Fruit growers keep asking us for a radio-controlled crawler sprayer that they can send down the rows while they stand clear of the spray. The old plantings have low branches and soft, stony ground. So keep it within 2.2 m long, 1.4 m wide and 0.85 m high, with 120 mm free under the belly and no more than 30 kPa on the soil when full. Empty, it must stay under 650 kg for their trailers.

The tank is the 300 L class; count on 290 kg of liquid. The track drive is 48 V electric, 3000 W in all, because our dealers already service that voltage. It should do 1.2 m/s on the level, climb a short 20 degree bank with a full tank, and hold there when stopped. Spray lines must be good for 34 bar, with at least 10 L/min through the nozzles at 25 bar, reaching 5 m to each side, and each side switched separately. They spray eight hours a day at up to 35 °C, far from any mains, but can top it up with whatever it runs on when they refill. If the radio drops out, or somebody hits a stop on the machine, everything has to stop. Owners hose it down, want the tank to drain empty, and want to clean the suction filter without tools. A dead machine must be towable.

We'd build 300 a year, and parts and labour should stay under 6,500 euros. We're an ordinary farm machinery works with sheet metal, machining, welding and painting under one roof, and regular suppliers for forgings, plastics, gears, castings, springs, rubber, extrusions and electrical parts.

**Design reasoning**

**What a full tank on a bank asks**

I put the empty mass at 540 kg, but my estimates for the groups add up to 564 kg, so I calculate with 564 + 290 = 854 kg, or 8.4 kN. With rolling resistance at a tenth of the weight, a 20 degree bank takes 8.38 × (0.342 + 0.094) = 3.65 kN. The other hard case is a stone that lifts one side, so that half the machine, 4.2 kN, stands on a single wheel.

**Getting 290 kg of liquid under the branches**

A tank on a flat deck over the tracks is simple, but with the deck at 500 mm a tank 430 high would end at 930, above the limit. A flatter, wider one would fit and raise the liquid by about 0.2 m, which is bad on banks. So the hull hangs between the tracks and the tank stands on its floor, from 221 to 651 mm, under a roof at 664. The power unit goes ahead of it and the track motors behind.

Six wheel stations at 204 mm give 1.02 m of contact. On two 180 mm rubber tracks that is 8.4 / (2 × 1.02 × 0.18) = 23 kPa. Four stations would give 38 kPa.

**Eight hours without mains**

The pump needs 34 bar × 20.6 L/min = 1.2 kW, and the tracks need 0.84 kN × 1.2 m/s = 1.0 kW on the level. At 80 % efficiency, eight hours take 22 kWh. At 14 kg for 1.44 kWh that is over 200 kg of battery, which breaks the mass limit and the budget. I take a 212 cm³ petrol engine with a 3 kW starter-generator and a 48 V, 30 Ah battery as buffer.

The pump hangs on the crank by a V-belt and an electric clutch. It takes 4.3 N m there, and the generator, held to 40 A while spraying, takes 6.9. That makes 11.2 of the engine's 12 N m, too thin a margin to count on in the heat, so it has to be tried at 35 °C; if the engine sags, the 40 A must come down. An electric pump, with two conversions at 80 %, would take 6.7 and overload it. A fan to carry the spray is out too: 0.8 N m at 3400 r/min is under 0.3 kW.

**Turning the tracks from inside a narrow hull**

The sprocket has 12 teeth for 72 mm links, so its pitch radius is 137.5 mm. The bank needs 3.65 / 2 × 137.5 = 251 N m a side. A 1.5 kW motor gives 4.8 N m at 3000 r/min; through 36:1 at 92 % that is 158 N m continuous at 83 r/min, and 340 N m peak at lower speed. The reducer is rated at 450 N m and the coupling at 630.

Motor, reducer and coupling in line would measure 230 + 110 + 169 = 509 mm, and half the hull is 420. So each motor lies beside its axle, 157 mm off, and extends outward from the reducer.

The sprocket, cut from 12.7 mm wear plate, sits on a C45 shaft in two 6207 bearings in a cast iron carrier, so the track's pull stays out of the reducer. Boring the carrier's and the reducer's seats in line would mean putting the whole welded hull on a large boring mill. The cost aim rules that out. The two plates are bored flat, then welded in, and a gear coupling that takes 1.9 mm of offset absorbs what the welds draw.

**Wheels that meet stones**

Each station has two ductile iron wheels of 140 mm on one turning axle, astride the track's guide horns. The loaded wheel stands 50 mm from the hanger's middle and the bearings' pressure centres lie 17 mm from it, so the nearer bearing sees 4.2 × 67 / 34 = 8.3 kN. A 6205 ball bearing has a static rating of 7.8 kN; the 30205 taper roller bearing, with the same bore and outside, has 33. A picked shim sets the end play.

At 7,200 wheels a year, sand casting with turned treads needs only patterns. The carrier rollers are moulded PA6, bored after the nylon has taken up its moisture. An idler in front slides 64 mm on an M20 screw to tension the track. At this speed I leave out springs.

**Hull, shell and tank**

The hull is 3 mm S235, cut by laser, bent and welded, and bolted to an undercarriage of solid bars and S355 tubes. The shell is 1.9 mm DC01 in five panels, held up by three tube hoops. Sheet metal needs no tools at 300 a year.

The tank is rotationally moulded HDPE with 5 mm walls, since a blow mould of this size would not pay. It holds 287 L. Its floor has a sump in the middle, with the pick-up pipe above it and a flush drain elbow in it. A flat floor would keep a film round the sump, so it falls 3 mm in every 100 toward it, which costs 0.7 L. Four wedges, cut from an extruded rubber strip, carry it. A sheet steel channel guards the elbow and the first 0.4 m of the drain hose; the rest runs between the reducers.

**Spraying either side**

Three plungers of 22 mm with a 16 mm stroke displace 18.25 cm³; at 1190 r/min, less some leakage, that gives 20.6 L/min. Eight nozzles at 1.5 L/min take 12 at 25 bar. The surplus drives a jet that stirs the tank.

Each side has a motor valve, a stainless manifold with three swivelling nozzles, and a hose to one rear nozzle. At 34 bar the pipe, which keeps 1.2 mm of wall under its end threads, sees 3.4 × 9.1 / 2.4 = 13 MPa there.

**Stopping, wires and heat**

Two stop buttons at the tail, a third at the nose and the receiver's own relay lie in series. They feed every output except the lamps, so an open loop drops the contactor, closes both valves, stops the engine and sets the brakes. Loss of signal drops the outputs too. Each motor's brake holds 8 N m; the bank asks 8.4 × 0.342 / 2 × 137.5 / 36 = 5.5.

The nose's button sits in the left flank, away from the exhaust and 0.6 m from the middle of the front edge. Branches slide over its collar, which is 4 mm higher than the button. Its wires share the shell's plug with the lamps, so it comes first in the loop, where a short to the lamps can't bridge the tail's buttons. It could bridge the nose's own, so that one needs its own lead and plug; until then it is tried each day before work.

Power cables run along the left bilge to a rear shelf, where the switchgear is sealed and the grommets are closed. The pressure hose runs along the right fender. Cool air enters through 25 slots in the bow, 0.058 m² in all.

**Building it and getting back in**

The welded hull is bolted on the undercarriage. Wheels, idlers, reducers, motors and tracks follow. The power unit is built on its own tray and lowered in, then come the electrics, the tank, the spray lines and the shell.

Eight screws and one plug free the shell, once the lid, aerials, hatch and strainer bowl are off. A motor comes out downward after its skid plate, turned so that its terminal box clears the coupling. The suction valve and strainer sit behind a hatch with two thumb screws.

**Check against the brief**

- Size: met, 1970 × 1260 × 750 mm over wheel caps and camera.
- Belly clearance: met, 135 mm at the sump guard.
- Soil pressure: met, 23 kPa on average.
- Empty mass: met by calculation, 540 to 564 kg; weigh the first machine.
- Tank: met, 287 L, or 290 kg of slightly dense mix.
- Drive: met, 48 V and 2 × 1.5 kW.
- Speed: met, 83 r/min × 0.864 m = 1.2 m/s.
- Bank of 20 degrees: met by calculation for short climbs, as 251 N m lies between continuous and peak. At 3 kW the speed falls to about 0.75 m/s. Continuous climbing ends near 10 degrees.
- Holding on the bank: met by calculation, 8 N m against 5.5.
- Nozzle flow: met by calculation, 12 L/min at 25 bar.
- Pressure of 34 bar: met by the ratings of pump, regulator, valves and hoses; nozzles and fittings are to be tested.
- Reach of 5 m: not shown, and doubtful for fine drops without a fan; to be tested, with nozzles of coarser, narrower jets if it falls short.
- Separate sides: met.
- Eight hours without mains: met with refuelling, as 4.9 L of petrol at 4 kW and about 0.5 L/kWh last over 2 h, and a full tank of mix 287 / 12 = 24 min; consumption is to be tested.
- Heat: not met by estimate. I estimate the battery's air at up to 21 K above outside, so 56 °C on a 35 °C day, close to the usual limit of 60 °C for discharging such batteries and above the usual 45 to 55 °C for charging them. The battery needs a small fan of its own for air from the bow, and a wall against the engine's heat that leaves the engine fan's inlet free, 23 mm away, to stay within 45 °C, or 10 K above outside; the air flow has to be worked out, then measured.
- Stop and signal loss: met in the circuit for the radio and the two buttons at the tail; open for the one at the nose, which a short can bridge. Without the nose's, there would be just the radio's stop from the front, which a bystander doesn't hold.
- Hosing down: to be tested on the first machine.
- Draining: met on the level, as the floor falls 3 mm in 100 toward the sump; only drops stay on the 100 mm flat round the drain.
- Filter: met, hatch and bowl come off by hand.
- Towing: open. Of the four eyes, a rear one alone sees 3650 / (2 × 19 × 6.35) = 15 MPa on the bank, but the brakes' hand releases must latch open, which the parts list doesn't ask yet.
- Cost: not costed, so parts and labour have to be priced against the 6,500 euros before release. Plates bored before welding, sheet metal without tools and catalogue drives serve it.

Two weak spots stay open. Skid turns with a full tank draw on peak torque, and on a firm 10 degree slope the machine has to turn in an arc. On steep ground the pick-up also leaves liquid behind, by estimate 26 L at 20 degrees. Whether growers can work with both is still to be asked.

**Open points**

The model below doesn't have this yet:

- Battery cooling: holds up release until measured.
- Nose stop button: a lead and plug of its own.
- Brake releases: a latch for towing.

design.py (build123d, millimetres) builds the pieces and their assembly, and ends with product, the parts list, where each made piece names the folder of its shop programs. Its other words: bodies: what moves as one, the first standing still; joins: how the copies of a body hold; joints: a tree, each at 0 in the pose drawn; stops: copies that meet at the end of a range; couples: gears, screws, belts and cables; cables: drawn only; order: each copy with the way it comes from, and how far; show: about six seconds of the product at work; carries: the load of its use; yearly: how many are made in a year; spec: the ratings, loads, sizes and flows of such a product; drives: what moves each axis; tools: tool points with their payload; unit: two parts of one bought reducer or screw. Part 1 of 5:

FILE: design.py
"""Radio-controlled crawler orchard sprayer of the 300 L class. The nose points to -x, the left side to -y."""

import functools
import math

from build123d import *


# ---------------------------------------------------------------- sizes
SIDES = (-1, 1)  # left, right; the right side mirrors the left
SKIN, SHEET, STOUT, PLATE, SLAB, BLOCK = 1.9, 3.04, 4.76, 6.35, 9.53, 12.7  # stock thicknesses
BEND_R = {SKIN: 2, SHEET: 3, STOUT: 6}
CLEAR = {4: 4.5, 5: 5.5, 6: 6.6, 8: 9, 10: 11, 12: 13.5, 16: 17.5, 20: 21}
CLINCH = {4: (5.4, 7.9, 2), 5: (6.4, 8.7, 2), 6: (8.7, 11, 4)}  # self-clinching nuts: hole, body, height
G14, G12, G34 = 13.16, 20.96, 26.44  # ISO 228 pipe threads G1/4, G1/2, G3/4
B6205, B6003, B6207 = (25, 52, 15), (17, 35, 10), (35, 72, 17)  # bore, outside, width
TIGHT, EASY = 0.01, 0.04  # on the shaft: under a bearing ring, in a hub
IRON_SEAT, DRIVE_SEAT, NYLON_SEAT = B6205[1] - TIGHT, B6207[1] - TIGHT, B6003[1] - 0.1  # press seats for outer rings; each also stops on a lip, shoulder or circlip
IDLER_TUBE, ROLLER_TUBE, DRIVE_TUBE = (31.75, 3.3), (22.225, 2.4), (44.45, 4.4)  # the spacers' outside and wall

# Rubber track 180 x 72 x 52; depths count outward from its inner face
GAUGE = 528  # middle of the machine to the middle of a track
TRACK_W, LINK, LINKS = 180, 72, 52
BELT_T, CORD_DEPTH, LUG_TOP = 18, 10, 35
HORN_H, HORN_IN, HORN_OUT = 24, 14, 27

# Road wheels
WHEEL_PITCH, WHEEL_Z, WHEEL_D = 204, 105, 140
WHEEL_X = [WHEEL_PITCH * (k - 2.5) for k in range(6)]
WHEEL_TURN = (5, 20, 40, 12, 22, 30)
WHEEL_L, WHEEL_BACK, WHEEL_WEB, WHEEL_RIM, WHEEL_HUB, NOSE_D, RIB_T, RIB_SUNK, RIBS = 50, 10, 6, 4.5, 50, 35, 4, 6, 6
PAIR = 20  # half the width over a pair of bearings
CUP_W, TAPER_W, RACE_R, RACE_ANGLE = 13, 16.25, 21, 14  # ISO 355 bearing 30205, whose bore, outside and cone are as large as a 6205
WHEEL_SEAL, NOSE_R = (NOSE_D, B6205[1], 6), 1  # DIN 3760, and the radius that leads the wheel's nose through its lips
AXLE_COLLAR, AXLE_SEAT, AXLE_END, AXLE_RELIEF = 31.75, 69, 95, (16.4, 5)
HANGER_W, HANGER_L, HANGER_BASE, HANGER_BOSS, HANGER_BOLTS, HANGER_HOLE, LIP_D = 54, 126, 13, 68, 96, 12.5, 46
SPOT_D, SPOT_H, SEAT_CHAMFER = 22, 11, 0.6  # spot faces for the hanger screws, and the bearings' lead-in
CLIP_52, CLIP_72, CLIP_T = (55, 2.15), (75, 2.65), 2  # DIN 472 grooves, and the smaller ring's thickness
END_PLAY, SHIM = 0.1, (25.1, 32, 0.5)  # each axle's shim is picked for this end play, within 0.05
CUP_CLIP = PAIR - TAPER_W - CLIP_T - END_PLAY / 2  # from the hanger's middle to each groove

# Undercarriage
BEAM_W, BEAM_H, BEAM_Z, BEAM_X = 50.8, 31.75, 155, (-595, 573)
BEAM_TOP = BEAM_Z + BEAM_H
CROSS_W, CROSS_H, CROSS_L, CROSS_X, TUBE_WALL = 38.1, 25.4, 1086, (-562, -150, 412), 3
MOUNT_X, MOUNT_Y, MOUNT_L, MOUNT_W, MOUNT_BOLTS = CROSS_X[::2], 452, 80, 44, 52
RUNNER_X, RUNNER_W, RUNNER_Z, RUNNER_TIP = (-175, 600), 90, 135, (70, 60)  # the sump's guard; its tip's length and rise

# Tensioner and idler
SLEEVE, SLEEVE_WALL, SLEEVE_X, STAND_H = 44.45, 2.8, (-543, -360), 60.325
SLIDE, SLIDE_END, SLIDE_TAP, SLIDE_TRAVEL = 38.1, -366, 32, 64
POST_X, POST_W, POST_H, GUSSET = -274, 31.75, 113, 38
POST_TUBE = (28.575, 3.5)  # the sleeve that the nuts clamp on
POST_HOLE = POST_TUBE[0] + 25.4 / 64  # the next drill up
TENSION_BOLT, BOLT_HEAD_X = 260, -131
IDLER_X, IDLER_Z, IDLER_D = -744, BEAM_TOP + STAND_H + SLEEVE / 2, 200
IDLER_W, IDLER_TREAD, IDLER_RIM, IDLER_WEB, IDLER_HUB, IDLER_HOLES = 50, 22, 12, 10, 68, (5, 61, 34)  # holes: count, radius, size
FORK_IN, FORK_L, FORK_H, FORK_FLANGE, FORK_NOSE, FORK_START = 32, 108, 54, 25, 25, 20
IDLER_TAP = 26

# Carrier roller
ROLLER_X, ROLLER_Z, ROLLER_D, ROLLER_W, ROLLER_GAP = 48, 295, 136, 40, 60
ROLLER_WALL, ROLLER_POCKET, ROLLER_RIB, ROLLER_SUNK = 3, (20.5, 51, 16), 11, 2  # pocket: radii and depth
BOSS_D, BOSS_L, STUB_HEX, STUB_NECK, STUB_THREAD, STUB_RELIEF, STUB_TAP = 44.45, 26, 22.225, 12, 24, (13, 4.15), 20
DOUBLER_D, ROLLER_LAND, ROLLER_STOP = 130, 0.8, (2, 2.4)  # between the bearings: a land, and six stop ribs' width and height

# Track drive
SPROCKET_X, SPROCKET_Z, TEETH, SPROCKET_TURN = 718, 223, 12, 10
ROOT_R, TIP_R = TEETH * LINK / 2 / math.pi - CORD_DEPTH, 143
TOOTH_BASE, TOOTH_TIP, STUD_R, SPIGOT_D, EYE_R, EYE_D = 36, 16, 50, 60, 74, 52
HUB_NOSE, HUB_FLANGE, HUB_FACE, HUB_L = (55, 13.5), (124, 14), 41.5, 49.5
SUPPORT, DRIVE_SEAL = (35, 45, 2.5), (HUB_NOSE[0], B6207[1], 8)  # DIN 988 washer between bearing and hub; DIN 3760 seal
CAP_D, CAP_T = 58, 6
CARRIER_D, CARRIER_SPIGOT, CARRIER_FLANGE, CARRIER_BOLT_R, CARRIER_LIP = 90, 88, (140, 10), 58, 64
CARRIER_Z, INNER_RING_Z, OUTER_RING_Z = (-26, 62), -20, 31  # from the face of the drive plate
SHAFT_BAR, SHAFT_OUT, SHAFT_MID, SHAFT_IN, SHAFT_TAP = 44.45, 119, 80, 160, 22  # from the bearing shoulder
OUTPUT_IN, OUTPUT_COLLAR, OUTPUT_OUT, OUTPUT_KEY_Z = 104, 21, 101, (-50, 61)  # the reducer's shaft, from the face of its hollow output
FLEX_D, FLEX_L, FLEX_SLEEVE, FLEX_SCREW = (125, 95, 60), 169, 115, 12  # gear coupling: flange, sleeve and hub; set screws from its ends
KEY_W, KEY_H, KEY_DEPTH, KEY_HUB, KEY_L, KEY_Z = 10, 8, 5, 3.3, 45, (94, -120)  # DIN 6885 A
REDUCER_Y, REDUCER_W, REDUCER_PILOT, REDUCER_NOSE, REDUCER_BOLT_R, GEAR_ROOM = 135, 110, 70, 4, 55, (-94, -32)
STAGES = ((11, 33, (-66, -50)), (13, 39, (-90, -68)), (16, 64, (-62, -34)))  # pinion and wheel radius, and level: 3 x 3 x 4 = 36
LAYSHAFTS = ((123.5, 28.5), (80, 0))
MOTOR_OFFSET, MOTOR_ANGLE, MOTOR_D, MOTOR_BOLT_R, MOTOR_HOLE, MOTOR_L = 157, 45, 110, 65, 156, 230
MOTOR_X = SPROCKET_X + MOTOR_OFFSET * math.cos(math.radians(MOTOR_ANGLE))
MOTOR_Z = SPROCKET_Z + MOTOR_OFFSET * math.sin(math.radians(MOTOR_ANGLE))

# Hull
HULL_Y, FLOOR_Z, DECK_Z = 420, BEAM_TOP + CROSS_H, 500
FLOOR_TOP, HULL_IN, PLATE_Y = FLOOR_Z + SHEET, HULL_Y - SHEET, HULL_Y + SLAB
BOW_X, CHIN_X, STEP_X, STERN_X, FENDER_X = -906, -805, 628, 935, -835
SHELF_Z, STERN_Z, CUTAWAY_Z = 432, 285, 420
SHELF_TOP = SHELF_Z + SHEET
DRIVE_PLATE_X, DRIVE_PLATE_Z, LOBE_R = (600, 940), (265, 480), 78
LOBE_ENDS, PLATE_HEEL = (-130, -56), FLOOR_Z + 8  # where the plate's lower edge leaves the lobe, straight for its heel and for its rear corner
BRACE_FOOT, BRACE_LAP, BRACE_NECK, BRACE_TOE = 110, 50, 16, 6  # the gusset between shelf and fender
AIR_SLOT, AIR_ROWS, AIR_COLUMNS, ISOLATOR_LAND = (120, 20), (288, 414), (*range(-330, -59, 30), *range(240, 331, 30)), 44  # in the bow; rows: z, columns: y
WINDOW_X, WINDOW_Z = (634, 922), (282, 412)
SKID_X, SKID_Y, SKID_W, SKID_SCREWS, SKID_SCREW_Z = 800, 281, 272, (-70, 0, 70), STERN_Z + 13
BULKHEAD_X, BULKHEAD_TOP, BILGE_NOTCH = -290, 620, 45
TOW_D, TOW_R, TOW_Y, TOW_FOOT, FRONT_TOW, REAR_TOW = 26, 32, 370, 90, (-848, 228), (903, 222)  # eyes for towing and lashing; x, z
SCUPPER, SCUPPER_Y = (40, 10), (270, 378)  # drain the shelf under the rear nozzles

# Shell, inside faces
ROOF_Z, ROOF_Y, KNEE_Z, HEM_Z, SHELL_Y = 664, 414, 500, 470, 564
BROW_X, BROW_Y, NOSE_X, ROOF_END, TAIL_X, TAIL_Z = -784, 300, -993, 830, 974, 547
CHEEK_X = -910  # where the corner facet meets the hem
ROOF_TOP = ROOF_Z + SKIN
SHELL_SCREW_X, SHELL_SCREW_Z = (-472, -145, 388, 687), 483
VENT, VENT_PITCH = (107, 62), 110
VENT_ROWS = {-666: (-2, -1, 0, 1, 2), -509: (-2.5, 1.5, 2.5), -340: (-3, -2, -1, 0, 1, 2, 3)}
NOSE_VENT, NOSE_VENT_PITCH, NOSE_VENT_ROWS = (36, 170), 55, {-255: (105, 3), 0: (78, 4), 255: (105, 3)}  # y: first, count
PORT, PORT_X = (131, 196, 65), (-73, 245, 563)  # over the trims: width, length, corner radius
FUEL_PORT, FUEL_AT = (148, 312, 60), (-511, -50)
LID_PORT = (320, 320, 160)
REAR_PORT_Y = 300  # for the seventh and eighth nozzle
CONSOLE_PORT = (131, 370, 50)  # in the tail's slope, over the controls
SERVICE_PORT, SERVICE_X, HATCH_LAP, HATCH_SCREWS = (196, 176, 40), -406, (28, 12), 224  # in the right flank, before cock and strainer
TRIM_W, TRIM_LEG, TRIM_WALL, TRIM_SEAM = 13, 10, 2, 1
SIDE_HOLE_D, SIDE_HOLE_X, SIDE_HOLE_Z = 100, -600, 561
KNOCKOUT_D, KNOCKOUT_SLOT, KNOCKOUT_TAB, KNOCKOUT_Z = 90, 5, 6, 571
HOOP_X, HOOP_D, HOOP_WALL, HOOP_R, HOOP_Y, HOOP_FOOT, HOOP_BOLTS = (-272, 345, 790), 19.05, 1.5, 40, 500, (76, 34), 54
LAMP_X, LAMP_Y, LAMP_Z, LAMP_L, LAMP_FOOT = -767, 142, 691, 170, 16
CAMERA_X, CAMERA_Z, CAMERA_FOOT, CAMERA_SCREWS = -590, 715, 16, 40

# Tank
TANK_X, TANK_L, TANK_W, TANK_H, TANK_R, TANK_WALL = 168, 880, 804, 430, 50, 5
SUMP_D, SUMP_FLAT, SUMP_DEPTH, SUMP_HOLE = 480, 100, 28, 440  # it hangs through the hull's floor
PAD_T, PAD_SIZE, PAD_AT, TANK_FALL = 6, (100, 490), (338, 300), 3  # four wedges round the sump, PAD_T thick at their inner edges; the tank's floor falls by 3 in 100
CHOCK, CHOCK_Z = (24, 300, 60), 275  # sponge rubber, squeezed to 17 and 18
LINER_T, LINER_W, LINER_GAP = 10, 40, 7  # sponge rubber under the straps, which takes up the moulding's scatter
TANK_Z = FLOOR_TOP + PAD_T
GROOVE_X, GROOVE_R, GROOVE_HALF = HOOP_X[1] - TANK_X, 20, 21
NECK_D, NECK_H, MOUTH_D, NECK_PITCH, NECK_THREAD, LID_BORE = 236, 35, 200, 8, (6, 27), 229
TANK_PORT_D, OUTLET, RETURN = 32, (325, 565), (-30, 542)  # y, z in the front wall and in the rear wall
SOCKET_IN, SOCKET_OUT, UNION_L, UNION_STOP = 16, 14, 30, 12  # from the wall's outside; from the socket's inner end
DIP_D, DIP_WALL, DIP_R, DIP_LEG, DIP_GAP, JET_RISE = 21.3, 1.6, 45, 70, 24, 26  # the two pipes in the tank
DRAIN_Z, DRAIN_BRACKET = 164, (60, 40)  # the drain line's axis; its bracket's width, and its lap on the rear wall
STRAP_X, STRAP_W, STRAP_FOOT, STRAP_BOLTS = 330, 44, (437, 452), 22
GASKET_T, GASKET_SQUEEZE, GASKET_D = 4, 1.5, (210, LID_BORE + 1)  # closed-cell EPDM foam
LID_D, LID_WALL, LID_SKIRT, LID_KNOB, LID_GRIPS, LID_THREAD, BREATHER_D = 242, 3, 29, (56, 8), 8, 18, 10
LID_DISH = (166, 144, 14)

# Spray lines
PIPE_D, PIPE_WALL, PIPE_X, PIPE_Y, PIPE_THREAD = 13.5, 2.2, (-50, 540), 455, 10
CLAMP_H, CLAMP_BOLTS, CLAMP_X, CLAMP_SIZE = 16.5, 26, (60, 445), (30, 42)  # DIN 3015 group 2
PIPE_Z = DECK_Z + BLOCK + CLAMP_H
RISER_X, RISER_H, RISER_SPIGOT, RISER_BORE, RISER_BAR, RISER_RELIEF = (190, 285, 378), 16, 8, 6, 14.287, (11.2, 3)
ELBOW_Z = PIPE_Z + PIPE_D / 2 + RISER_H + 6
NOZZLE_AIM, NOZZLE_SWING, SWIVEL, NOZZLE_L = (72, 28, 60), 30, 33, 58
REAR_NOZZLE, REAR_AIM = (861, 555), 50  # x, z
VALVE_X, VALVE_Y, VALVE_Z, VALVE_HOLES = 850, 60, SHELF_TOP + 45, [(53, -36), (53, 36)]
HOSE, SUCTION_HOSE, HOSE_R, SUCTION_R = (18, 10), (27, 19), 60, 55  # outside and bore; bend radii

# Power unit
RUBBER_H, RUBBER_AT = 45, [(-750, -125), (-370, -125), (-595, 262), (-342, 255)]
TRAY_X, TRAY_Y, TRAY_LIP = (-800, -315), (-165, 300), 28
TRAY_TOP = FLOOR_TOP + RUBBER_H + STOUT
CRANK_H, CRANK_D, ENGINE_X, ENGINE_Y, PUMP_X, PUMP_Y, GENERATOR_Y, BELT_Y = 106, 20, -440, 20, -724, 190, 162, 82
CRANK_Z = TRAY_TOP + CRANK_H
ENGINE_FEET = [(x, y) for x in (-81, 81) for y in (-98, -32)]
GENERATOR_FEET = [(x, y) for x in (-60, 60) for y in (30, 95)]
PUMP_FEET, PUMP_TRAVEL, SOCKET_ROOM = [(x, y) for x in (-30, 70) for y in (-50, 50)], (-25, 15), 22
CLUTCH_SCREWS = [(x, z) for x in (-42, 42) for z in (-42, 42)]
SMALL_DATUM, BIG_DATUM, VEE_W, VEE_H, VEE_RIM, VEE_DEPTH, VEE_ANGLE = 63, 180, 9.7, 8, 2, 11, 38  # ISO 4183 SPZ
PULLEY_W, PULLEY_HUB, PULLEY_KEY, PULLEY_SCREW_Z = 18, (44, 32), (6, 12.8), 15
EXHAUST_D, EXHAUST_WALL, EXHAUST_Y, EXHAUST_BOLTS, EXHAUST_GASKET = 28.575, 1.5, (50, 480), 56, 1.5
STAY_X, STAY_Y, STAY_SCREWS = (-720, -660), (262, 295), [(-708, 276), (-672, 276)]
GUARD_X, GUARD_Y, GUARD_TOP, GUARD_SCREWS = (-835, -790, -515), (22, 56, 150), 480, [(-770, 36), (-715, 36)]
HOOD_X, HOOD_Y, HOOD_SCREWS, HOOD_TIE = (-575, -365, -335), (28, 158), [(-348, 55), (-348, 131)], (-540, 125)  # the guard over clutch and coupling

# Electrics
BATTERY, BATTERY_AT, PAN_LIP, BATTERY_SCREW = (290, 166, 200), (-605, -318), 22, 168
RECTIFIER_AT, RECTIFIER_HOLES, FUSE_AT, FUSE_HOLES = (-270, 380), 130, (-300, 500), 110  # y, z on the bulkhead
CONTROLLER_AT, CONTROLLER_HOLES = (695, 275), [(x, y) for x in (-35, 35) for y in (-78, 78)]
CONTACTOR_AT, CONVERTER_AT, RESISTOR_AT, LUG_HOLES = (893, -158), (893, 158), (812, -240), 84  # the first two stand under the console
PLUG_AT, PLUG_HOLES = (-525, -455), 56  # on the left fender, within a hand's reach of the round hole
ISOLATOR_AT = (-128, 420)  # y, z on the bow, under the nose
BOX_X, BOX, BOX_WALL, LID_POSTS, GLAND_X, GLAND_Z = 715, (150, 200, 75), 3, (132, 182), (-48, -24, 0, 24), 46
BOARD, BOARD_T, BOARD_HOLES, BOARD_POST, BOARD_SHIFT, POST_WASHER = (110, 130), 2, (100, 120), 10, -13, 0.8
PLUGS = {name: (x - BOARD_SHIFT, y) for y, names in ((-54, ("shell", "engine", "left controller", "contactor and left valve")), (54, ("right controller", "supply", "stop loop", "right valve")))
         for name, x in zip(names, GLAND_X)} | {"receiver": (48, 0)}  # on the board, each in line with its gland
RECEIVER_X, RECEIVER = 58, (22, 80, 22)  # on the box's floor
GROMMET_D, GROMMET_WAYS, GROMMET_AT = 32, ((-4.5, 12), (7, 7)), [(768, -230), (768, 230)]  # ways: x and diameter
SMALL_GROMMET_D, SMALL_WAYS, SMALL_GROMMET_AT = 20, ((-3, 4), (3, 4)), (840, -398)
CONSOLE_W, CONSOLE_SUNK, CONSOLE_REACH, CONSOLE_FOOT, CONSOLE_SCREWS = 400, 12, 70, 465, [(y, 478) for y in (-170, -60, 60, 170)]
PANEL_HOLE, STOP_Y, HOLDER_Y, METER_Y, GAUGE_Y, KNOB_HOLE, GAUGE_HOLE = 22.5, 145, -95, -52, 70, 42, 66  # across the console
TOGGLE_AT = (-408, 348)  # y, z on the rear wall
NOSE_STOP, SHROUD = (-705, 570), (66, 60, 32, 2)  # x, z on the left flank; the collar's outside, inside, height and floor
AERIAL_X, AERIAL_Y, AERIAL_TOP, AERIAL_HOLE, JACK_H = (-760, 870), 538, 625, 26, 14  # two whips stand on the right fender, through the flank
SADDLE, BILGE_SADDLES, CLIP, LEAD_X, LEAD_Y, CAMERA_LEAD_X = (16, 23, 24), (-150, 170, 490), (16, 24, 14), -733, -378, -605
ROOF_CLIPS = [(LEAD_X, -90, 90), (LEAD_X, -280, 90), (-650, LEAD_Y, 0), (-520, LEAD_Y, 0), (CAMERA_LEAD_X, -165, 90), (CAMERA_LEAD_X, -275, 90)]  # x, y, turn

# Places of the clinch nuts
SHELF_NUTS = {
    "controller": (5, [(CONTROLLER_AT[0] + x, s * CONTROLLER_AT[1] + y) for s in SIDES for x, y in CONTROLLER_HOLES]),
    "lug": (5, [(x, y + s * LUG_HOLES / 2) for x, y in (CONVERTER_AT, CONTACTOR_AT, RESISTOR_AT) for s in SIDES]),
    "valve": (5, [(VALVE_X + x, s * VALVE_Y + y) for s in SIDES for x, y in VALVE_HOLES]),
    "box": (4, [(BOX_X + BOARD_SHIFT + a * BOARD_HOLES[0] / 2, b * BOARD_HOLES[1] / 2) for a in SIDES for b in SIDES]),
}
DECK_NUTS = {
    "hoop": [(x + k * HOOP_BOLTS / 2, HOOP_Y) for x in HOOP_X for k in SIDES],
    "strap": [(TANK_X + a * STRAP_X + k * STRAP_BOLTS / 2, STRAP_FOOT[0]) for a in SIDES for k in SIDES],
    "clamp": [(x, PIPE_Y + k * CLAMP_BOLTS / 2) for x in CLAMP_X for k in SIDES],
}
SKID_NUTS = [(s * SKID_Y + y, SKID_SCREW_Z) for s in SIDES for y in SKID_SCREWS]
WALL_NUTS = SKID_NUTS + CONSOLE_SCREWS
FENDER_NUTS = [point for points in DECK_NUTS.values() for point in points]
AERIAL_NUTS = [(x, AERIAL_Y) for x in AERIAL_X]
PLUG_NUTS = [(PLUG_AT[0] + k * PLUG_HOLES / 2, PLUG_AT[1]) for k in SIDES]
HATCH_NUTS = [(k * HATCH_SCREWS / 2, 0) for k in SIDES]
TRAY_NUTS = GUARD_SCREWS + STAY_SCREWS + HOOD_SCREWS
BULKHEAD_NUTS = [(y + k * gap / 2, z) for (y, z), gap in ((RECTIFIER_AT, RECTIFIER_HOLES), (FUSE_AT, FUSE_HOLES)) for k in SIDES]
BATTERY_NUTS = [(BATTERY_AT[0] + k * BATTERY_SCREW, BATTERY_AT[1]) for k in SIDES]
LAMP_ENDS = [(s * LAMP_Y + k * LAMP_L / 2, k) for s in SIDES for k in SIDES]
ROOF_NUTS = [(LAMP_X, y + k * LAMP_FOOT) for y, k in LAMP_ENDS] + [(CAMERA_X - CAMERA_FOOT, k * CAMERA_SCREWS / 2) for k in SIDES]

# ---------------------------------------------------------------- features
CUT = Mode.SUBTRACT
UP, DOWN, AFT, FORE = (0, 0, 1), (0, 0, -1), (1, 0, 0), (-1, 0, 0)


def tan(degrees):
    return math.tan(math.radians(degrees))


def polar(r, degrees):
    return r * math.cos(math.radians(degrees)), r * math.sin(math.radians(degrees))


def at(point, z_dir=UP, x_dir=None):
    """A place whose z axis points along z_dir."""
    return Location(Plane(point, x_dir=x_dir or (AFT if abs(Vector(z_dir).X) < 0.5 else (0, 1, 0)), z_dir=z_dir))


def outboard(side, x, y, z, turn=0, way=1):
    """A place y from the middle on that side; its z axis points outward (way -1: inward), its x axis rises by turn."""
    c, s = polar(1, turn)
    return at((x, side * y, z), (0, side * way, 0), (c, 0, s))


def facing(side, x, y, z, t):
    """The place of an upright plate t thick, from y outward on that side; it is drawn in x and z."""
    return at((x, side * y + t * (side > 0), z), (0, -1, 0))


def eased(corners, radius):
    """A line through corners that are rounded: (point, direction) where each straight and each arc begins and ends."""
    corners = [Vector(p) for p in corners]
    ways = [(b - a).normalized() for a, b in zip(corners, corners[1:])]
    marks = [(corners[0], ways[0])]
    for corner, before, after in zip(corners[1:], ways, ways[1:]):
        back = radius * tan(before.get_angle(after) / 2)
        marks += [(corner - before * back, before), (corner + after * back, after)]
    return marks + [(corners[-1], ways[-1])]


def turned(*points, mode=Mode.ADD):
    """Revolves a half section of (radius, z) about Z; a third number rounds that corner."""
    with BuildSketch(Plane.XZ) as section:
        outline(*points)
    revolve(section.sketch, Axis.Z, mode=mode)


def outline(*points, mode=Mode.ADD):
    """A polygon in the open sketch; a third number rounds that corner."""
    face = Face(Wire.make_polygon([(p[0], p[1], 0) for p in points]))
    for p in points:
        if len(p) > 2:
            face = face.fillet_2d(p[2], [face.vertices().sort_by_distance((p[0], p[1], 0))[0]])
    add(face if face.normal_at().Z > 0 else -face, mode=mode)


def rod(d, start, end, mode=Mode.ADD):
    way = Vector(end) - Vector(start)
    add(Solid.make_cylinder(d / 2, way.length, Plane(start, z_dir=way)), mode=mode)


def disc(d, z0, z1, mode=Mode.ADD):
    rod(d, (0, 0, z0), (0, 0, z1), mode)


def hexagon(flats, start, end):
    way = Vector(end) - Vector(start)
    with BuildSketch(Plane(start, z_dir=way)) as section:
        RegularPolygon(flats / 2, 6, major_radius=False)
    extrude(section.sketch, way.length, dir=way.normalized())


def block(xs, ys, zs, r=0, along=None, mode=Mode.ADD):
    """A box between limits, with its edges (all, or those along one axis) rounded."""
    box = Solid.make_box(xs[1] - xs[0], ys[1] - ys[0], zs[1] - zs[0], Plane((xs[0], ys[0], zs[0])))
    add(box.fillet(r, box.edges().filter_by(along) if along else box.edges()) if r else box, mode=mode)


def holes(plane, d, points, depth=15):
    """Round holes through a sheet that lies on the plane."""
    with BuildSketch(plane) as circles:
        with Locations(*points):
            Circle(d / 2)
    extrude(circles.sketch, depth, both=True, mode=CUT)


def folded(t, metal, *facets, radii=None):
    """Bent sheet. The facets are the sharp-cornered outlines of one of its faces, and the metal lies on the side
    of the first that `metal` points to. Each later facet begins with the edge on which it hangs."""
    facets = [[Vector(p) for p in facet] for facet in facets]
    faces = [Face(Wire.make_polygon(facet)) for facet in facets]
    normals, bends = [faces[0].normal_at() * math.copysign(1, faces[0].normal_at().dot(Vector(metal)))], []
    for k, (a, b, *_) in enumerate(facets[1:], 1):
        j = next(j for j in range(k) if all(any((p - q).length < 1e-6 for q in facets[j]) for p in (a, b)))
        line, r = (b - a).normalized(), radii[k - 1] if radii else BEND_R[t]
        out, onward = (v - line * v.dot(line) for v in (a - faces[j].center(), faces[k].center() - a))
        out, onward = out.normalized(), onward.normalized()
        angle, axis, inward = out.get_angle(onward), out.cross(onward).normalized(), onward.dot(normals[j]) > 0
        normals.append(normals[j].rotate(Axis((0, 0, 0), axis), angle))
        back, spans = (r + t * inward) * tan(angle / 2), []
        for i, way in ((j, -out), (k, onward)):
            faces[i] = faces[i].split(Plane(a + way * back, z_dir=way)).faces()[0]
            spans.append(sorted((Vector(v) - a).dot(line) for v in faces[i].vertices() if (Vector(v) - a).dot(way) < back + 1e-4))
        p, q = (a - out * back + line * s for s in (max(s[0] for s in spans), min(s[-1] for s in spans)))
        section = Face(Wire.make_polygon([p, q, q + normals[j] * t, p + normals[j] * t]))
        bends.append(Solid.revolve(section, angle, Axis(p + normals[j] * (r + t if inward else -r), axis)))
    add([Solid.extrude(face, normal * t) for face, normal in zip(faces, normals)] + bends)


def strip(t, width, metal, *points, radii=None):
    """A bent strip of one width along y, through the corners (x, z) of one of its faces."""
    half = width / 2
    folded(t, metal, *[[(x, -half, z), (x, half, z), (u, half, w), (u, -half, w)] for (x, z), (u, w) in zip(points, points[1:])], radii=radii)


def box_tube(w, h, wall, length):
    """Rectangular tube along z from 0."""
    with BuildSketch() as section:
        RectangleRounded(w, h, wall + 1)
        RectangleRounded(w - 2 * wall, h - 2 * wall, 1, mode=CUT)
    extrude(section.sketch, length)


def make_ring(bore, outside, length, edge=0.0):
    with BuildPart() as ring:
        disc(outside, 0, length)
        disc(bore, 0, length, CUT)
        if edge:
            chamfer(ring.edges().filter_by(GeomType.CIRCLE), edge)
    return ring.part


def spacer(tube, length):
    return make_ring(tube[0] - 2 * tube[1], tube[0], length, 0.4)


# ---------------------------------------------------------------- standard parts
HEX = {6: (10, 4, 5.2), 8: (13, 5.3, 6.8), 10: (16, 6.4, 8.4), 12: (18, 7.5, 10.8), 16: (24, 10, 14.8), 20: (30, 12.5, 18)}  # flats, head, nut
SOCKET = {4: (7, 3), 5: (8.5, 4), 6: (10, 5), 8: (13, 6), 10: (16, 8), 12: (18, 10)}  # head, key
BUTTON = {4: (7.6, 2.2, 2.5), 6: (10.5, 3.3, 4)}  # head, height, key


def hex_head(flats, height):
    corner = flats / math.sqrt(3)
    edge = (corner - flats / 2) * 0.8
    with BuildSketch() as section:
        RegularPolygon(corner, 6)
    extrude(section.sketch, height)
    turned((0, 0), (flats / 2 - 0.1, 0), (corner + 0.1, edge), (corner + 0.1, height - edge), (flats / 2 - 0.1, height), (0, height), mode=Mode.INTERSECT)


def shank(d, length):
    turned((0, 0), (d / 2, 0), (d / 2, 0.5 - length), (d / 2 - 0.5, -length), (0, -length))


def key_socket(key, top, depth):
    with BuildSketch(Plane.XY.offset(top)) as section:
        RegularPolygon(key / 2, 6, major_radius=False)
    extrude(section.sketch, -depth, mode=CUT)


@functools.cache
def make_bolt(d, length):
    with BuildPart() as bolt:
        hex_head(*HEX[d][:2])
        shank(d, length)
    return bolt.part


@functools.cache
def make_cap_screw(d, length):
    head, key = SOCKET[d]
    with BuildPart() as screw:
        turned((0, 0), (head / 2, 0), (head / 2, 0.9 * d), (head / 2 - 0.1 * d, d), (0, d))
        key_socket(key, d, 0.55 * d)
        shank(d, length)
    return screw.part


@functools.cache
def make_button_screw(d, length):
    head, height, key = BUTTON[d]
    with BuildPart() as screw:
        turned((0, 0), (head / 2, 0), (head / 2, 0.15 * height), (0.42 * head, 0.6 * height), (0.25 * head, height), (0, height))
        key_socket(key, height, 0.6 * height)
        shank(d, length)
    return screw.part


def make_sunk_screw():
    with BuildPart() as screw:
        turned((0, 0), (8.96, 0), (4, -4.96), (4, -19.5), (3.5, -20), (0, -20))
        key_socket(5, 0, 3.5)
    return screw.part


def make_set_screw():
    with BuildPart() as screw:
        shank(8, 12)
        key_socket(4, 0, 4.7)
    return screw.part


def make_thumb_screw():
    with BuildPart() as screw:
        turned((0, 0), (6, 0), (6, 10, 2), (12, 10), (12, 15, 0.5), (0, 15))
        shank(6, 10)
    return screw.part


@functools.cache
def make_nut(d, height=0):
    with BuildPart() as nut:
        hex_head(HEX[d][0], height or HEX[d][2])
        disc(d, 0, height or HEX[d][2], CUT)
    return nut.part


def make_nylon_nut(d, height):
    flats, _, steel = HEX[d]
    with BuildPart() as nut:
        add(make_nut(d))
        turned((d / 2, steel), (0.47 * flats, steel), (0.4 * flats, height), (d / 2, height))
    return nut.part


def make_cap_nut():
    with BuildPart() as nut:
        with Locations((0, 0, 2)):
            add(make_nut(20, 26))
        disc(38, 0, 3)
        disc(22, 23, 28)
        disc(20, 0, 23, CUT)
    return nut.part


@functools.cache
def make_clinch_nut(d):
    hole, body, height = CLINCH[d]
    with BuildPart() as nut:
        turned((d / 2, -0.9), (hole / 2, -0.9), (hole / 2, 0), (body / 2, 0), (body / 2, height), (d / 2, height))
    return nut.part


def make_inner_ring(bore, outside, width):
    return make_ring(bore, round(bore + 0.32 * (outside - bore), 1), width, 0.3)


def make_outer_ring(bore, outside, width):
    return make_ring(round(bore + 0.32 * (outside - bore), 1) + 0.4, outside, width, 0.3)


def race(z):
    return RACE_R + z * tan(RACE_ANGLE)


def make_bearing_cone():
    """Drawn with its rollers; z = 0 is its small end."""
    bore, width = B6205[0] / 2, B6205[2]
    with BuildPart() as cone:
        turned((bore, 0.3), (bore + 0.3, 0), (race(0) - 0.05, 0), (race(12) - 0.05, 12), (18.7, 13), (18.7, width), (bore + 0.5, width), (bore, width - 0.5))
    return cone.part


def make_bearing_cup():
    r, back = B6205[1] / 2, B6205[2] - TAPER_W
    with BuildPart() as cup:
        turned((race(back), back), (r - 0.6, back), (r, back + 0.6), (r, back + CUP_W), (race(back + CUP_W), back + CUP_W))
    return cup.part


def make_shaft_seal(bore, outside, width):
    """Its open side lies on z = 0."""
    lip, r = bore / 2, outside / 2
    with BuildPart() as seal:
        turned((lip, 0), (lip + 3, 0), (lip + 3, width - 3), (r - 3, width - 3), (r - 3, 0), (r, 0), (r, width), (lip, width))
    return seal.part


def make_circlip(bore, groove, t):
    with BuildPart() as clip:
        with BuildSketch():
            Circle(groove / 2)
            Circle(bore / 2 - 3, mode=CUT)
            with Locations((0, bore / 2)):
                Rectangle(14, 16, mode=CUT)
        extrude(amount=t)
    return clip.part


def make_key(width, height, length):
    with BuildPart() as key:
        with BuildSketch(Plane.YZ):
            SlotOverall(length, width, rotation=90)
        extrude(amount=height)
    return key.part


# ---------------------------------------------------------------- track
def track_runs(depth=0):
    """The track's way round its wheels, over the top from the idler: (x, z, radius, angle on, angle off) at each."""
    wheels = [(IDLER_X, IDLER_Z, IDLER_D / 2), (ROLLER_X, ROLLER_Z, ROLLER_D / 2), (SPROCKET_X, SPROCKET_Z, ROOT_R),
              (WHEEL_X[-1], WHEEL_Z, WHEEL_D / 2), (WHEEL_X[0], WHEEL_Z, WHEEL_D / 2)]
    off = [math.degrees(math.atan2(w - z, u - x) + math.acos((r - q) / math.hypot(u - x, w - z)))
           for (x, z, r), (u, w, q) in zip(wheels, wheels[1:] + wheels[:1])]
    return [(x, z, r + depth, off[k - 1], off[k - 1] - (off[k - 1] - off[k]) % 360) for k, (x, z, r) in enumerate(wheels)]


def track_line(depth):
    runs, edges = track_runs(depth), []
    spot = lambda run, angle: Vector(run[0] + polar(run[2], angle)[0], 0, run[1] + polar(run[2], angle)[1])
    for run, following in zip(runs, runs[1:] + runs[:1]):
        edges.append(Edge.make_three_point_arc(*[spot(run, a) for a in (run[3], (run[3] + run[4]) / 2, run[4])]))
        edges.append(Edge.make_line(spot(run, run[4]), spot(following, following[3])))
    return edges


def link_places(shift):
    """A plane on the inner face at each link: x along the track, z outward. Shift 0 is a window, 0.5 a core bar."""
    edges, wrap = track_line(CORD_DEPTH), track_runs(CORD_DEPTH)[2]
    total = sum(e.length for e in edges)
    first = sum(e.length for e in edges[:4]) + math.radians(wrap[3] - SPROCKET_TURN) * wrap[2]
    places = []
    for k in range(LINKS):
        s, i = (first + (k + shift) * total / LINKS) % total, 0
        while s > edges[i].length:
            s, i = s - edges[i].length, i + 1
        way = edges[i] % (s / edges[i].length)
        out = Vector(-way.Z, 0, way.X)
        places.append(Location(Plane(edges[i] @ (s / edges[i].length) - out * CORD_DEPTH, x_dir=way, z_dir=out)))
    return places


def frustum(z0, w0, y0, z1, w1, y1):
    """A tapered block, w wide along x and between the limits y."""
    return Solid.make_loft([Wire.make_polygon([(-w / 2, a, z), (w / 2, a, z), (w / 2, b, z), (-w / 2, b, z)])
                            for z, w, (a, b) in ((z0, w0, y0), (z1, w1, y1))], ruled=True)


def make_track():
    half, edges = TRACK_W / 2, track_line(0)
    start, way = edges[1] @ 0, edges[1] % 0
    with BuildPart() as track:
        with BuildSketch(Plane(start, x_dir=(0, 1, 0), z_dir=way)):
            outline((-72, 0), (72, 0), (half, 7), (half, 16), (72, BELT_T), (-72, BELT_T), (-half, 16), (-half, 7))
        sweep(path=Wire(edges[1:] + edges[:1]))
        with Locations(*link_places(0.5)):
            add(frustum(11, 50, (1 - half, half - 1), LUG_TOP, 17, (24 - half, half - 24)))
            add(frustum(3, 30, (HORN_IN, HORN_OUT), -HORN_H, 17, (HORN_IN + 2, HORN_OUT - 3)))
            add(frustum(3, 30, (-HORN_OUT, -HORN_IN), -HORN_H, 17, (3 - HORN_OUT, -HORN_IN - 2)))
        with Locations(*link_places(0)):
            add(frustum(-4, 58, (-9, 9), BELT_T + 2, 21, (-9, 9)), mode=CUT)
    return track.part


# ---------------------------------------------------------------- undercarriage
def make_track_beam():
    with BuildPart() as beam:
        block(BEAM_X, (-BEAM_W / 2, BEAM_W / 2), (0, BEAM_H))
        holes(Plane.XY, 12, [(x + k * HANGER_BOLTS / 2, 0) for x in WHEEL_X for k in SIDES], BEAM_H)
    return beam.part


def make_cross_member():
    with BuildPart() as member:
        box_tube(CROSS_W, CROSS_H, TUBE_WALL, CROSS_L)
    return member.part


def make_mount_pad():
    with BuildPart() as pad:
        with BuildSketch():
            RectangleRounded(MOUNT_L, MOUNT_W, 4)
            with GridLocations(MOUNT_BOLTS, 1, 2, 1):
                Circle(5, mode=CUT)
        extrude(amount=SLAB)
    return pad.part


def make_sleeve_stand():
    with BuildPart() as stand:
        box_tube(SLEEVE, STAND_H, TUBE_WALL, SLEEVE_X[1] - SLEEVE_X[0])
    return stand.part


def make_guide_sleeve():
    with BuildPart() as sleeve:
        box_tube(SLEEVE, SLEEVE, SLEEVE_WALL, SLEEVE_X[1] - SLEEVE_X[0])
    return sleeve.part


def make_thrust_post():
    with BuildPart() as post:
        box_tube(POST_W, SLEEVE, TUBE_WALL, POST_H)
        holes(Plane.YZ, POST_HOLE, [(0, IDLER_Z - BEAM_TOP)], POST_W)
    return post.part


def make_post_sleeve():
    """Welded through the post, so that the nuts don't crush it"""
    return spacer(POST_TUBE, POST_W)


def make_gusset():
    with BuildPart() as gusset:
        with BuildSketch():
            outline((0, 0), (GUSSET, 0), (GUSSET, 4), (4, GUSSET), (0, GUSSET))
        extrude(amount=PLATE)
    return gusset.part


def make_sump_guard():
    """A channel under the cross members, with a ski's tip; the drain hose lies in it"""
    (x0, x1), half, (reach, rise), high = RUNNER_X, RUNNER_W / 2, RUNNER_TIP, BEAM_TOP - RUNNER_Z
    tip, root = half - 12, x0 - 20
    with BuildPart() as guard:
        folded(SHEET, UP, [(x0, -half, 0), (x1, -half, 0), (x1, half, 0), (x0, half, 0), (x0, tip, 0), (root, tip, 0), (root, -tip, 0), (x0, -tip, 0)],
               *[[(x0, y, 0), (x1, y, 0), (x1, y, high), (x0, y, high)] for y in (-half, half)], [(root, -tip, 0), (root, tip, 0), (root - reach, tip, rise), (root - reach, -tip, rise)])
    return guard.part


# ---------------------------------------------------------------- road wheels
def make_wheel_hanger():
    """Its bore lies along z, its base toward +y. Drafted both ways from z = 0. Each cup stops on a circlip near the middle of the one bore"""
    top, half, r, (groove, width) = BEAM_Z - WHEEL_Z, HANGER_W / 2, IRON_SEAT / 2, CLIP_52
    seat = [(r, CUP_CLIP), (groove / 2, CUP_CLIP), (groove / 2, CUP_CLIP + width), (r, CUP_CLIP + width), (r, half - SEAT_CHAMFER), (r + SEAT_CHAMFER, half), (0, half)]
    with BuildPart() as hanger:
        add(hanger_casting())
        block((-HANGER_L, HANGER_L), (top, top + 10), (-HANGER_W, HANGER_W), mode=CUT)
        turned(*[(x, -z) for x, z in seat[::-1]], *seat, mode=CUT)
        for k in SIDES:
            rod(HANGER_HOLE, (k * HANGER_BOLTS / 2, 0, 0), (k * HANGER_BOLTS / 2, top, 0), CUT)
            rod(SPOT_D, (k * HANGER_BOLTS / 2, 0, 0), (k * HANGER_BOLTS / 2, top - SPOT_H, 0), CUT)
    return hanger.part


def hanger_casting():
    """With 2.5 of stock on its base."""
    r, top = HANGER_BOSS / 2, BEAM_Z - WHEEL_Z
    right = [(r, -r, r - 0.5), (r, top - HANGER_BASE, 3), (HANGER_L / 2, top - HANGER_BASE, 3), (HANGER_L / 2, top + 2.5)]
    with BuildPart() as casting:
        with BuildSketch():
            outline(*right, *[(-p[0], *p[1:]) for p in right[::-1]])
        extrude(amount=HANGER_W / 2, taper=1.5, both=True)
    return casting.part


def make_wheel_axle():
    """The cones are clamped on its collar and on a shim, on +z, which sets their end play"""
    seat, inner, root, thread = B6205[0] / 2, PAIR - B6205[2], AXLE_RELIEF[0] / 2, AXLE_SEAT + AXLE_RELIEF[1]
    collar = [(seat + TIGHT / 2, -inner), (AXLE_COLLAR / 2, -inner), (AXLE_COLLAR / 2, inner - SHIM[2]), (seat + TIGHT / 2, inner - SHIM[2])]
    half = [(seat + TIGHT / 2, PAIR), (seat - EASY / 2, PAIR + 1), (seat - EASY / 2, AXLE_SEAT - 1),
            (seat - 1, AXLE_SEAT), (root, AXLE_SEAT), (root, thread), (10, thread), (10, AXLE_END - 1.8), (root, AXLE_END), (0, AXLE_END)]
    with BuildPart() as axle:
        turned(*[(r, -z) for r, z in half[::-1]], *collar, *half)
    return axle.part


def make_road_wheel():
    """A cup with six ribs; its nose at z = 0 bears on the bearing's cone, and the seal runs on it."""
    r, bore, floor, ribs = WHEEL_D / 2, B6205[0] / 2, WHEEL_BACK + WHEEL_WEB, WHEEL_L - RIB_SUNK
    lean = RIB_SUNK * tan(1.5)
    with BuildPart() as pockets:
        with BuildSketch(Plane.XY.offset(ribs)) as sectors:
            Circle(r - WHEEL_RIM - 2 * lean)
            Circle(WHEEL_HUB / 2 + 2 * lean, mode=CUT)
            with PolarLocations(r / 2, RIBS):
                Rectangle(r, RIB_T, mode=CUT)
            fillet(sectors.vertices(), 4)
        extrude(amount=ribs - floor, dir=DOWN, taper=1.5)
        fillet(pockets.edges().group_by(Axis.Z)[0], 2)
    with BuildPart() as wheel:
        turned((bore + 0.5, 0), (NOSE_D / 2, 0, NOSE_R), (NOSE_D / 2, WHEEL_BACK), (r - 1, WHEEL_BACK), (r, WHEEL_BACK + 1), (r, WHEEL_L - 0.5), (r - 0.5, WHEEL_L),
               (r - WHEEL_RIM, WHEEL_L), (r - WHEEL_RIM - lean, ribs), (WHEEL_HUB / 2 + lean, ribs), (WHEEL_HUB / 2, WHEEL_L), (bore, WHEEL_L), (bore, 0.5))
        add(pockets.part, mode=CUT)
    return wheel.part


# ---------------------------------------------------------------- idler and fork
def paired_seat(half):
    """The seat of two 6205 bearings between a lip and a circlip"""
    r, (groove, width) = IRON_SEAT / 2, CLIP_52
    turned((0, -half), (LIP_D / 2, -half), (LIP_D / 2, -PAIR), (r, -PAIR), (r, PAIR), (groove / 2, PAIR), (groove / 2, PAIR + width),
           (r, PAIR + width), (r, half - SEAT_CHAMFER), (r + SEAT_CHAMFER, half), (0, half), mode=CUT)


def make_idler():
    """Runs between the horns. Cast with its parting at z = 0."""
    r, hub, half = IDLER_D / 2, IDLER_HUB / 2, IDLER_W / 2
    side = [(hub - half * tan(1.5), half), (hub, IDLER_WEB / 2, 4), (r - IDLER_RIM - 2, IDLER_WEB / 2, 4), (r - IDLER_RIM, IDLER_TREAD / 2), (r - 2, IDLER_TREAD / 2), (r, IDLER_TREAD / 2 - 2)]
    count, radius, d = IDLER_HOLES
    with BuildPart() as idler:
        turned((0, half), *side, *[(p[0], -p[1], *p[2:]) for p in side[::-1]], (0, -half))
        with PolarLocations(radius, count):
            turned((0, -half), (d / 2 + 1, -half), (d / 2, 0), (d / 2 + 1, half), (0, half), mode=CUT)
        paired_seat(half)
    return idler.part


def make_idler_axle():
    """Clamped between the fork's arms by a bolt in each end"""
    seat, inner, end = B6205[0] / 2 + TIGHT / 2, PAIR - B6205[2], FORK_IN - 0.5
    half = [(AXLE_COLLAR / 2, inner), (seat, inner), (seat, PAIR), (seat - 0.1, PAIR + 1), (seat - 0.1, end - 0.5), (seat - 0.6, end),
            (8, end), (8, end - IDLER_TAP), (7, end - IDLER_TAP)]
    with BuildPart() as axle:
        turned(*[(r, -z) for r, z in half[::-1]], *half)
    return axle.part


def make_idler_spacer():
    return spacer(IDLER_TUBE, FORK_IN - PAIR)


def make_fork_arm():
    """A channel with a round nose; its flanges point outward, along +z."""
    h, start = FORK_H / 2, FORK_START
    with BuildPart() as arm:
        folded(STOUT, UP, [(start, -h, 0), (FORK_L, -h, 0), (FORK_L, h, 0), (start, h, 0)],
               *[[(start, k * h, 0), (FORK_L, k * h, 0), (FORK_L, k * h, FORK_FLANGE), (start, k * h, FORK_FLANGE)] for k in SIDES])
        with BuildSketch():
            Circle(FORK_NOSE)
        extrude(amount=STOUT)
        holes(Plane.XY, CLEAR[16], [(0, 0)])
    return arm.part


def make_fork_bridge():
    with BuildPart() as bridge:
        with BuildSketch():
            RectangleRounded(2 * (FORK_IN + FORK_FLANGE), FORK_H + 4, 4)
        extrude(amount=BLOCK)
    return bridge.part


SLIDE_L = SLIDE_END - (IDLER_X + FORK_L + BLOCK)


def make_slide_bar():
    with BuildPart() as bar:
        with BuildSketch():
            RectangleRounded(SLIDE, SLIDE, 1.5)
        extrude(amount=SLIDE_L)
        deep = SLIDE_L - SLIDE_TAP
        turned((0, SLIDE_L), (10, SLIDE_L), (10, deep), (8.75, deep), (8.75, deep - 7), (0, deep - 7 - 8.75 / tan(59)), mode=CUT)
    return bar.part


# ---------------------------------------------------------------- carrier roller
def roller_pockets(grow):
    """The six pockets between the ribs, larger by grow all round."""
    inner, outer, _ = ROLLER_POCKET
    with BuildSketch() as pockets:
        Circle(outer + grow)
        Circle(inner - grow, mode=CUT)
        with PolarLocations(0, RIBS // 2):
            Rectangle(ROLLER_D, ROLLER_RIB - 2 * grow, mode=CUT)
        fillet(pockets.vertices(), 2 + grow)
    return pockets.sketch

def make_carrier_wheel():
    """Moulded; cored out from the back"""
    r, wall, seat, depth = ROLLER_D / 2, ROLLER_WALL, NYLON_SEAT / 2, ROLLER_POCKET[2]
    lean, face, (width, height) = ROLLER_W * tan(0.5), Plane.XY.offset(ROLLER_W), ROLLER_STOP
    with BuildPart() as core:
        turned((seat + wall - 0.4, 0), (r - wall, 0), (r - wall - lean, ROLLER_W - wall, 1), (seat + wall, ROLLER_W - wall))
        extrude(face * roller_pockets(wall), depth + wall, dir=DOWN, taper=1, mode=CUT)
    with BuildPart() as wheel:
        turned((0, 0), (r, 0), (r - lean, ROLLER_W, 4), (0, ROLLER_W))
        extrude(face * roller_pockets(0), depth, dir=DOWN, taper=1, mode=CUT)
        add(core.part, mode=CUT)
        low, high = B6003[2], ROLLER_W - ROLLER_SUNK - B6003[2]
        turned((0, 0), (seat, 0), (seat, low), (seat - ROLLER_LAND, low), (seat - ROLLER_LAND - 0.2, high), (seat, high), (seat, ROLLER_W), (0, ROLLER_W), mode=CUT)
        with PolarLocations(0, RIBS, start_angle=90):
            add(frustum(low, width, (seat - height, seat), high, width + 0.4, (seat - height - 0.2, seat)))
    return wheel.part


STUB_L = 2 * ROLLER_W + ROLLER_GAP - ROLLER_SUNK - 0.5


def make_roller_axle():
    """From hexagon bar; z = 0 is the shoulder for the first bearing"""
    r, back, root, thread = B6003[0] / 2 - TIGHT / 2, -STUB_NECK - STUB_THREAD, STUB_RELIEF[0] / 2, -STUB_NECK - STUB_RELIEF[1]
    with BuildPart() as axle:
        hexagon(STUB_HEX, (0, 0, -STUB_NECK), (0, 0, -2))
        turned((0, back), (root, back), (8, back + 1.5), (8, thread), (root, thread), (root, -STUB_NECK), (10.5, -STUB_NECK), (10.5, 0),
               (r, 0), (r, STUB_L - 0.6), (r - 0.6, STUB_L), (0, STUB_L))
        tapped_end(8, 6.8, STUB_L, STUB_TAP)
    return axle.part


def tapped_end(d, core, z, depth):
    """A blind thread in the end at z, drilled 5 deeper."""
    turned((0, z), (d / 2, z), (d / 2, z - depth), (core / 2, z - depth), (core / 2, z - depth - 5), (0, z - depth - 5 - core / 2 / tan(59)), mode=CUT)


def make_roller_boss():
    return make_ring(16, BOSS_D, BOSS_L)


def make_roller_doubler():
    """Spreads the roller's moment over the hull's wall"""
    return make_ring(BOSS_D + 0.4, DOUBLER_D, PLATE)


def make_short_spacer():
    return spacer(ROLLER_TUBE, ROLLER_W - ROLLER_SUNK - 2 * B6003[2])


def make_long_spacer():
    return spacer(ROLLER_TUBE, ROLLER_GAP + ROLLER_SUNK)


# ---------------------------------------------------------------- track drive
def make_sprocket():
    with BuildPart() as sprocket:
        with BuildSketch() as plate:
            Circle(ROOT_R - 0.05)
            with PolarLocations(0, TEETH):
                outline((ROOT_R - 4, -TOOTH_BASE / 2 - 2), (TIP_R, -TOOTH_TIP / 2, 4), (TIP_R, TOOTH_TIP / 2, 4), (ROOT_R - 4, TOOTH_BASE / 2 + 2))
            fillet([v for v in plate.vertices() if math.hypot(v.X, v.Y) < ROOT_R], 10)
            Circle(SPIGOT_D / 2, mode=CUT)
            with PolarLocations(STUD_R, 4):
                Circle(CLEAR[12] / 2, mode=CUT)
            with PolarLocations(EYE_R, 4, start_angle=45):
                Circle(EYE_D / 2, mode=CUT)
            with PolarLocations(0, 4):
                outline((76, 0, 3), (104, -34, 3), (108, 0, 60), (104, 34, 3), mode=CUT)
        extrude(amount=BLOCK)
    return sprocket.part


def make_sprocket_hub():
    (nose, nose_l), (flange, t), bore = HUB_NOSE, HUB_FLANGE, B6207[0] / 2
    spigot = (SPIGOT_D - EASY) / 2
    with BuildPart() as hub:
        turned((bore + 0.5, 0), (nose / 2 - 1, 0), (nose / 2, 2), (nose / 2, nose_l), (SPIGOT_D / 2, nose_l), (SPIGOT_D / 2, HUB_FACE - t), (flange / 2, HUB_FACE - t),
               (flange / 2, HUB_FACE), (spigot, HUB_FACE), (spigot, HUB_L - 0.8), (spigot - 0.8, HUB_L), (bore, HUB_L), (bore, 0.5))
        block((0, bore + KEY_HUB), (-KEY_W / 2, KEY_W / 2), (0, HUB_L), mode=CUT)  # DIN 6885 keyway
        holes(Plane.XY.offset(HUB_FACE), CLEAR[12], [polar(STUD_R, 90 * k) for k in range(4)])
    return hub.part


def make_hub_cap():
    """Its sunk screw holds the hub on the shaft"""
    with BuildPart() as cap:
        turned((4.5, 0), (CAP_D / 2, 0), (CAP_D / 2, CAP_T - 0.5), (CAP_D / 2 - 0.5, CAP_T), (9, CAP_T), (4.5, CAP_T - 4.5))
    return cap.part


def make_drive_shaft():
    """z = 0 is the shoulder for the inner bearing"""
    r, bar, rings = B6207[0] / 2, SHAFT_BAR / 2, OUTER_RING_Z + B6207[2] - INNER_RING_Z
    with BuildPart() as shaft:
        turned((0, -SHAFT_IN), (r - 1, -SHAFT_IN), (r - EASY / 2, 1 - SHAFT_IN), (r - EASY / 2, -SHAFT_MID), (bar, -SHAFT_MID), (bar, 0), (r + TIGHT / 2, 0),
               (r + TIGHT / 2, rings), (r - EASY / 2, rings + 1), (r - EASY / 2, SHAFT_OUT - 1), (r - 1, SHAFT_OUT), (0, SHAFT_OUT))
        tapped_end(8, 6.8, SHAFT_OUT, SHAFT_TAP)
        keyways(KEY_Z)
    return shaft.part


def keyways(levels):
    with BuildSketch(Plane.YZ.offset(B6207[0] / 2 - KEY_DEPTH)) as slots:
        with Locations(*[(0, z) for z in levels]):
            SlotOverall(KEY_L, KEY_W, rotation=90)
    extrude(slots.sketch, KEY_H, mode=CUT)


def make_reducer_shaft():
    """Keyed in the hollow output, on whose face its collar bears at z = 0"""
    r, bar = (B6207[0] - EASY) / 2, SHAFT_BAR / 2
    with BuildPart() as shaft:
        turned((0, -OUTPUT_IN), (r - 1, -OUTPUT_IN), (r, 1 - OUTPUT_IN), (r, 0), (bar, 0), (bar, OUTPUT_COLLAR), (r, OUTPUT_COLLAR), (r, OUTPUT_OUT - 1), (r - 1, OUTPUT_OUT), (0, OUTPUT_OUT))
        keyways(OUTPUT_KEY_Z)
    return shaft.part


def make_gear_coupling():
    """Its two crowned hubs rock in the sleeve, so reducer and carrier needn't be in line; drawn as one piece"""
    (flange, sleeve, hub), middle, bore = FLEX_D, FLEX_L / 2, B6207[0]
    with BuildPart() as coupling:
        disc(hub, 0, FLEX_L)
        disc(sleeve, middle - FLEX_SLEEVE / 2, middle + FLEX_SLEEVE / 2)
        disc(flange, middle - 12, middle + 12)
        disc(bore, 0, FLEX_L, CUT)
        block((0, bore / 2 + KEY_HUB), (-KEY_W / 2, KEY_W / 2), (0, FLEX_L), mode=CUT)
        for z in (FLEX_SCREW, FLEX_L - FLEX_SCREW):
            rod(8, (0, 0, z), (-hub, 0, z), CUT)
    return coupling.part


def make_bearing_spacer():
    return spacer(DRIVE_TUBE, OUTER_RING_Z - INNER_RING_Z - B6207[2])


def make_bearing_carrier():
    """Holds two 6207 bearings and a seal; z = 0 bears on the drive plate"""
    (z0, z1), (flange, t), r, spigot = CARRIER_Z, CARRIER_FLANGE, DRIVE_SEAT / 2, (CARRIER_SPIGOT - EASY) / 2
    clip, (groove, width) = OUTER_RING_Z + B6207[2], CLIP_72
    with BuildPart() as carrier:
        turned((CARRIER_LIP / 2, z0), (spigot - 1, z0), (spigot, z0 + 1), (spigot, 0), (flange / 2, 0), (flange / 2, t), (CARRIER_D / 2, t), (CARRIER_D / 2, z1 - 1), (CARRIER_D / 2 - 1, z1),
               (r + 0.6, z1), (r, z1 - 1), (r, clip + width), (groove / 2, clip + width), (groove / 2, clip), (r, clip), (r, INNER_RING_Z), (CARRIER_LIP / 2, INNER_RING_Z))
        holes(Plane.XY, CLEAR[10], [polar(CARRIER_BOLT_R, 45 + 90 * k) for k in range(4)])
    return carrier.part


def make_reducer_case():
    """Output on the origin, input on +x; z = 0 is its mounting face"""
    with BuildPart() as case:
        for grow, z0, z1 in ((-5, -REDUCER_W, 0), (0, -REDUCER_W / 2 - 8, -REDUCER_W / 2 + 8), (0, -14, 0)):
            with BuildSketch(Plane.XY.offset(z0)):
                with Locations((MOTOR_OFFSET / 2, 0)):
                    SlotCenterToCenter(MOTOR_OFFSET, 2 * (LOBE_R + grow))
            extrude(amount=z1 - z0)
        disc(REDUCER_PILOT - EASY, 0, REDUCER_NOSE)
        disc(66, -REDUCER_W - 4, -REDUCER_W)  # cap over the hollow shaft's free end
        disc(55.4, -REDUCER_W - 2, REDUCER_NOSE, CUT)
        rod(80, (MOTOR_OFFSET, 0, -4), (MOTOR_OFFSET, 0, 0), CUT)
        rod(34.4, (MOTOR_OFFSET, 0, GEAR_ROOM[1]), (MOTOR_OFFSET, 0, 0), CUT)
        with BuildSketch(Plane.XY.offset(GEAR_ROOM[0])):
            with Locations((MOTOR_OFFSET / 2, 0)):
                SlotCenterToCenter(MOTOR_OFFSET, 2 * (LOBE_R - 11))
        extrude(amount=GEAR_ROOM[1] - GEAR_ROOM[0], mode=CUT)
        for x, y in (*LAYSHAFTS, (MOTOR_OFFSET, 0)):
            rod(20.2, (x, y, GEAR_ROOM[0] - 10.2), (x, y, GEAR_ROOM[1] + 10.2), CUT)
        for k in range(4):
            x, y = polar(REDUCER_BOLT_R, 45 + 90 * k)
            rod(10, (x, y, -22), (x, y, 0), CUT)
            x, y = polar(MOTOR_BOLT_R, 90 * k)
            rod(8, (MOTOR_OFFSET + x, y, -18), (MOTOR_OFFSET + x, y, 0), CUT)
        for k in SIDES:
            hexagon(19, (MOTOR_OFFSET / 2, k * 70, -28), (MOTOR_OFFSET / 2, k * 81, -28))  # breather and drain plug
    return case.part


def gear(radius, level):
    """A helical gear of the reducer, drawn to its pitch circle"""
    disc(2 * radius - 0.4, *level)


def make_layshaft(stage):
    """Carries the wheel of one stage and the pinion of the next."""
    with BuildPart() as shaft:
        disc(20, GEAR_ROOM[0] - 10, GEAR_ROOM[1] + 10)
        gear(STAGES[stage][1], STAGES[stage][2])
        gear(STAGES[stage + 1][0], STAGES[stage + 1][2])
    return shaft.part


def make_reducer_output():
    with BuildPart() as sleeve:
        disc(55, -REDUCER_W, REDUCER_NOSE)
        disc(64, GEAR_ROOM[0] + 0.2, GEAR_ROOM[1] - 0.2)
        gear(STAGES[2][1], STAGES[2][2])
        disc(B6207[0], -REDUCER_W, REDUCER_NOSE, CUT)
        block((0, B6207[0] / 2 + KEY_HUB), (-KEY_W / 2, KEY_W / 2), (-REDUCER_W, REDUCER_NOSE), mode=CUT)
    return sleeve.part
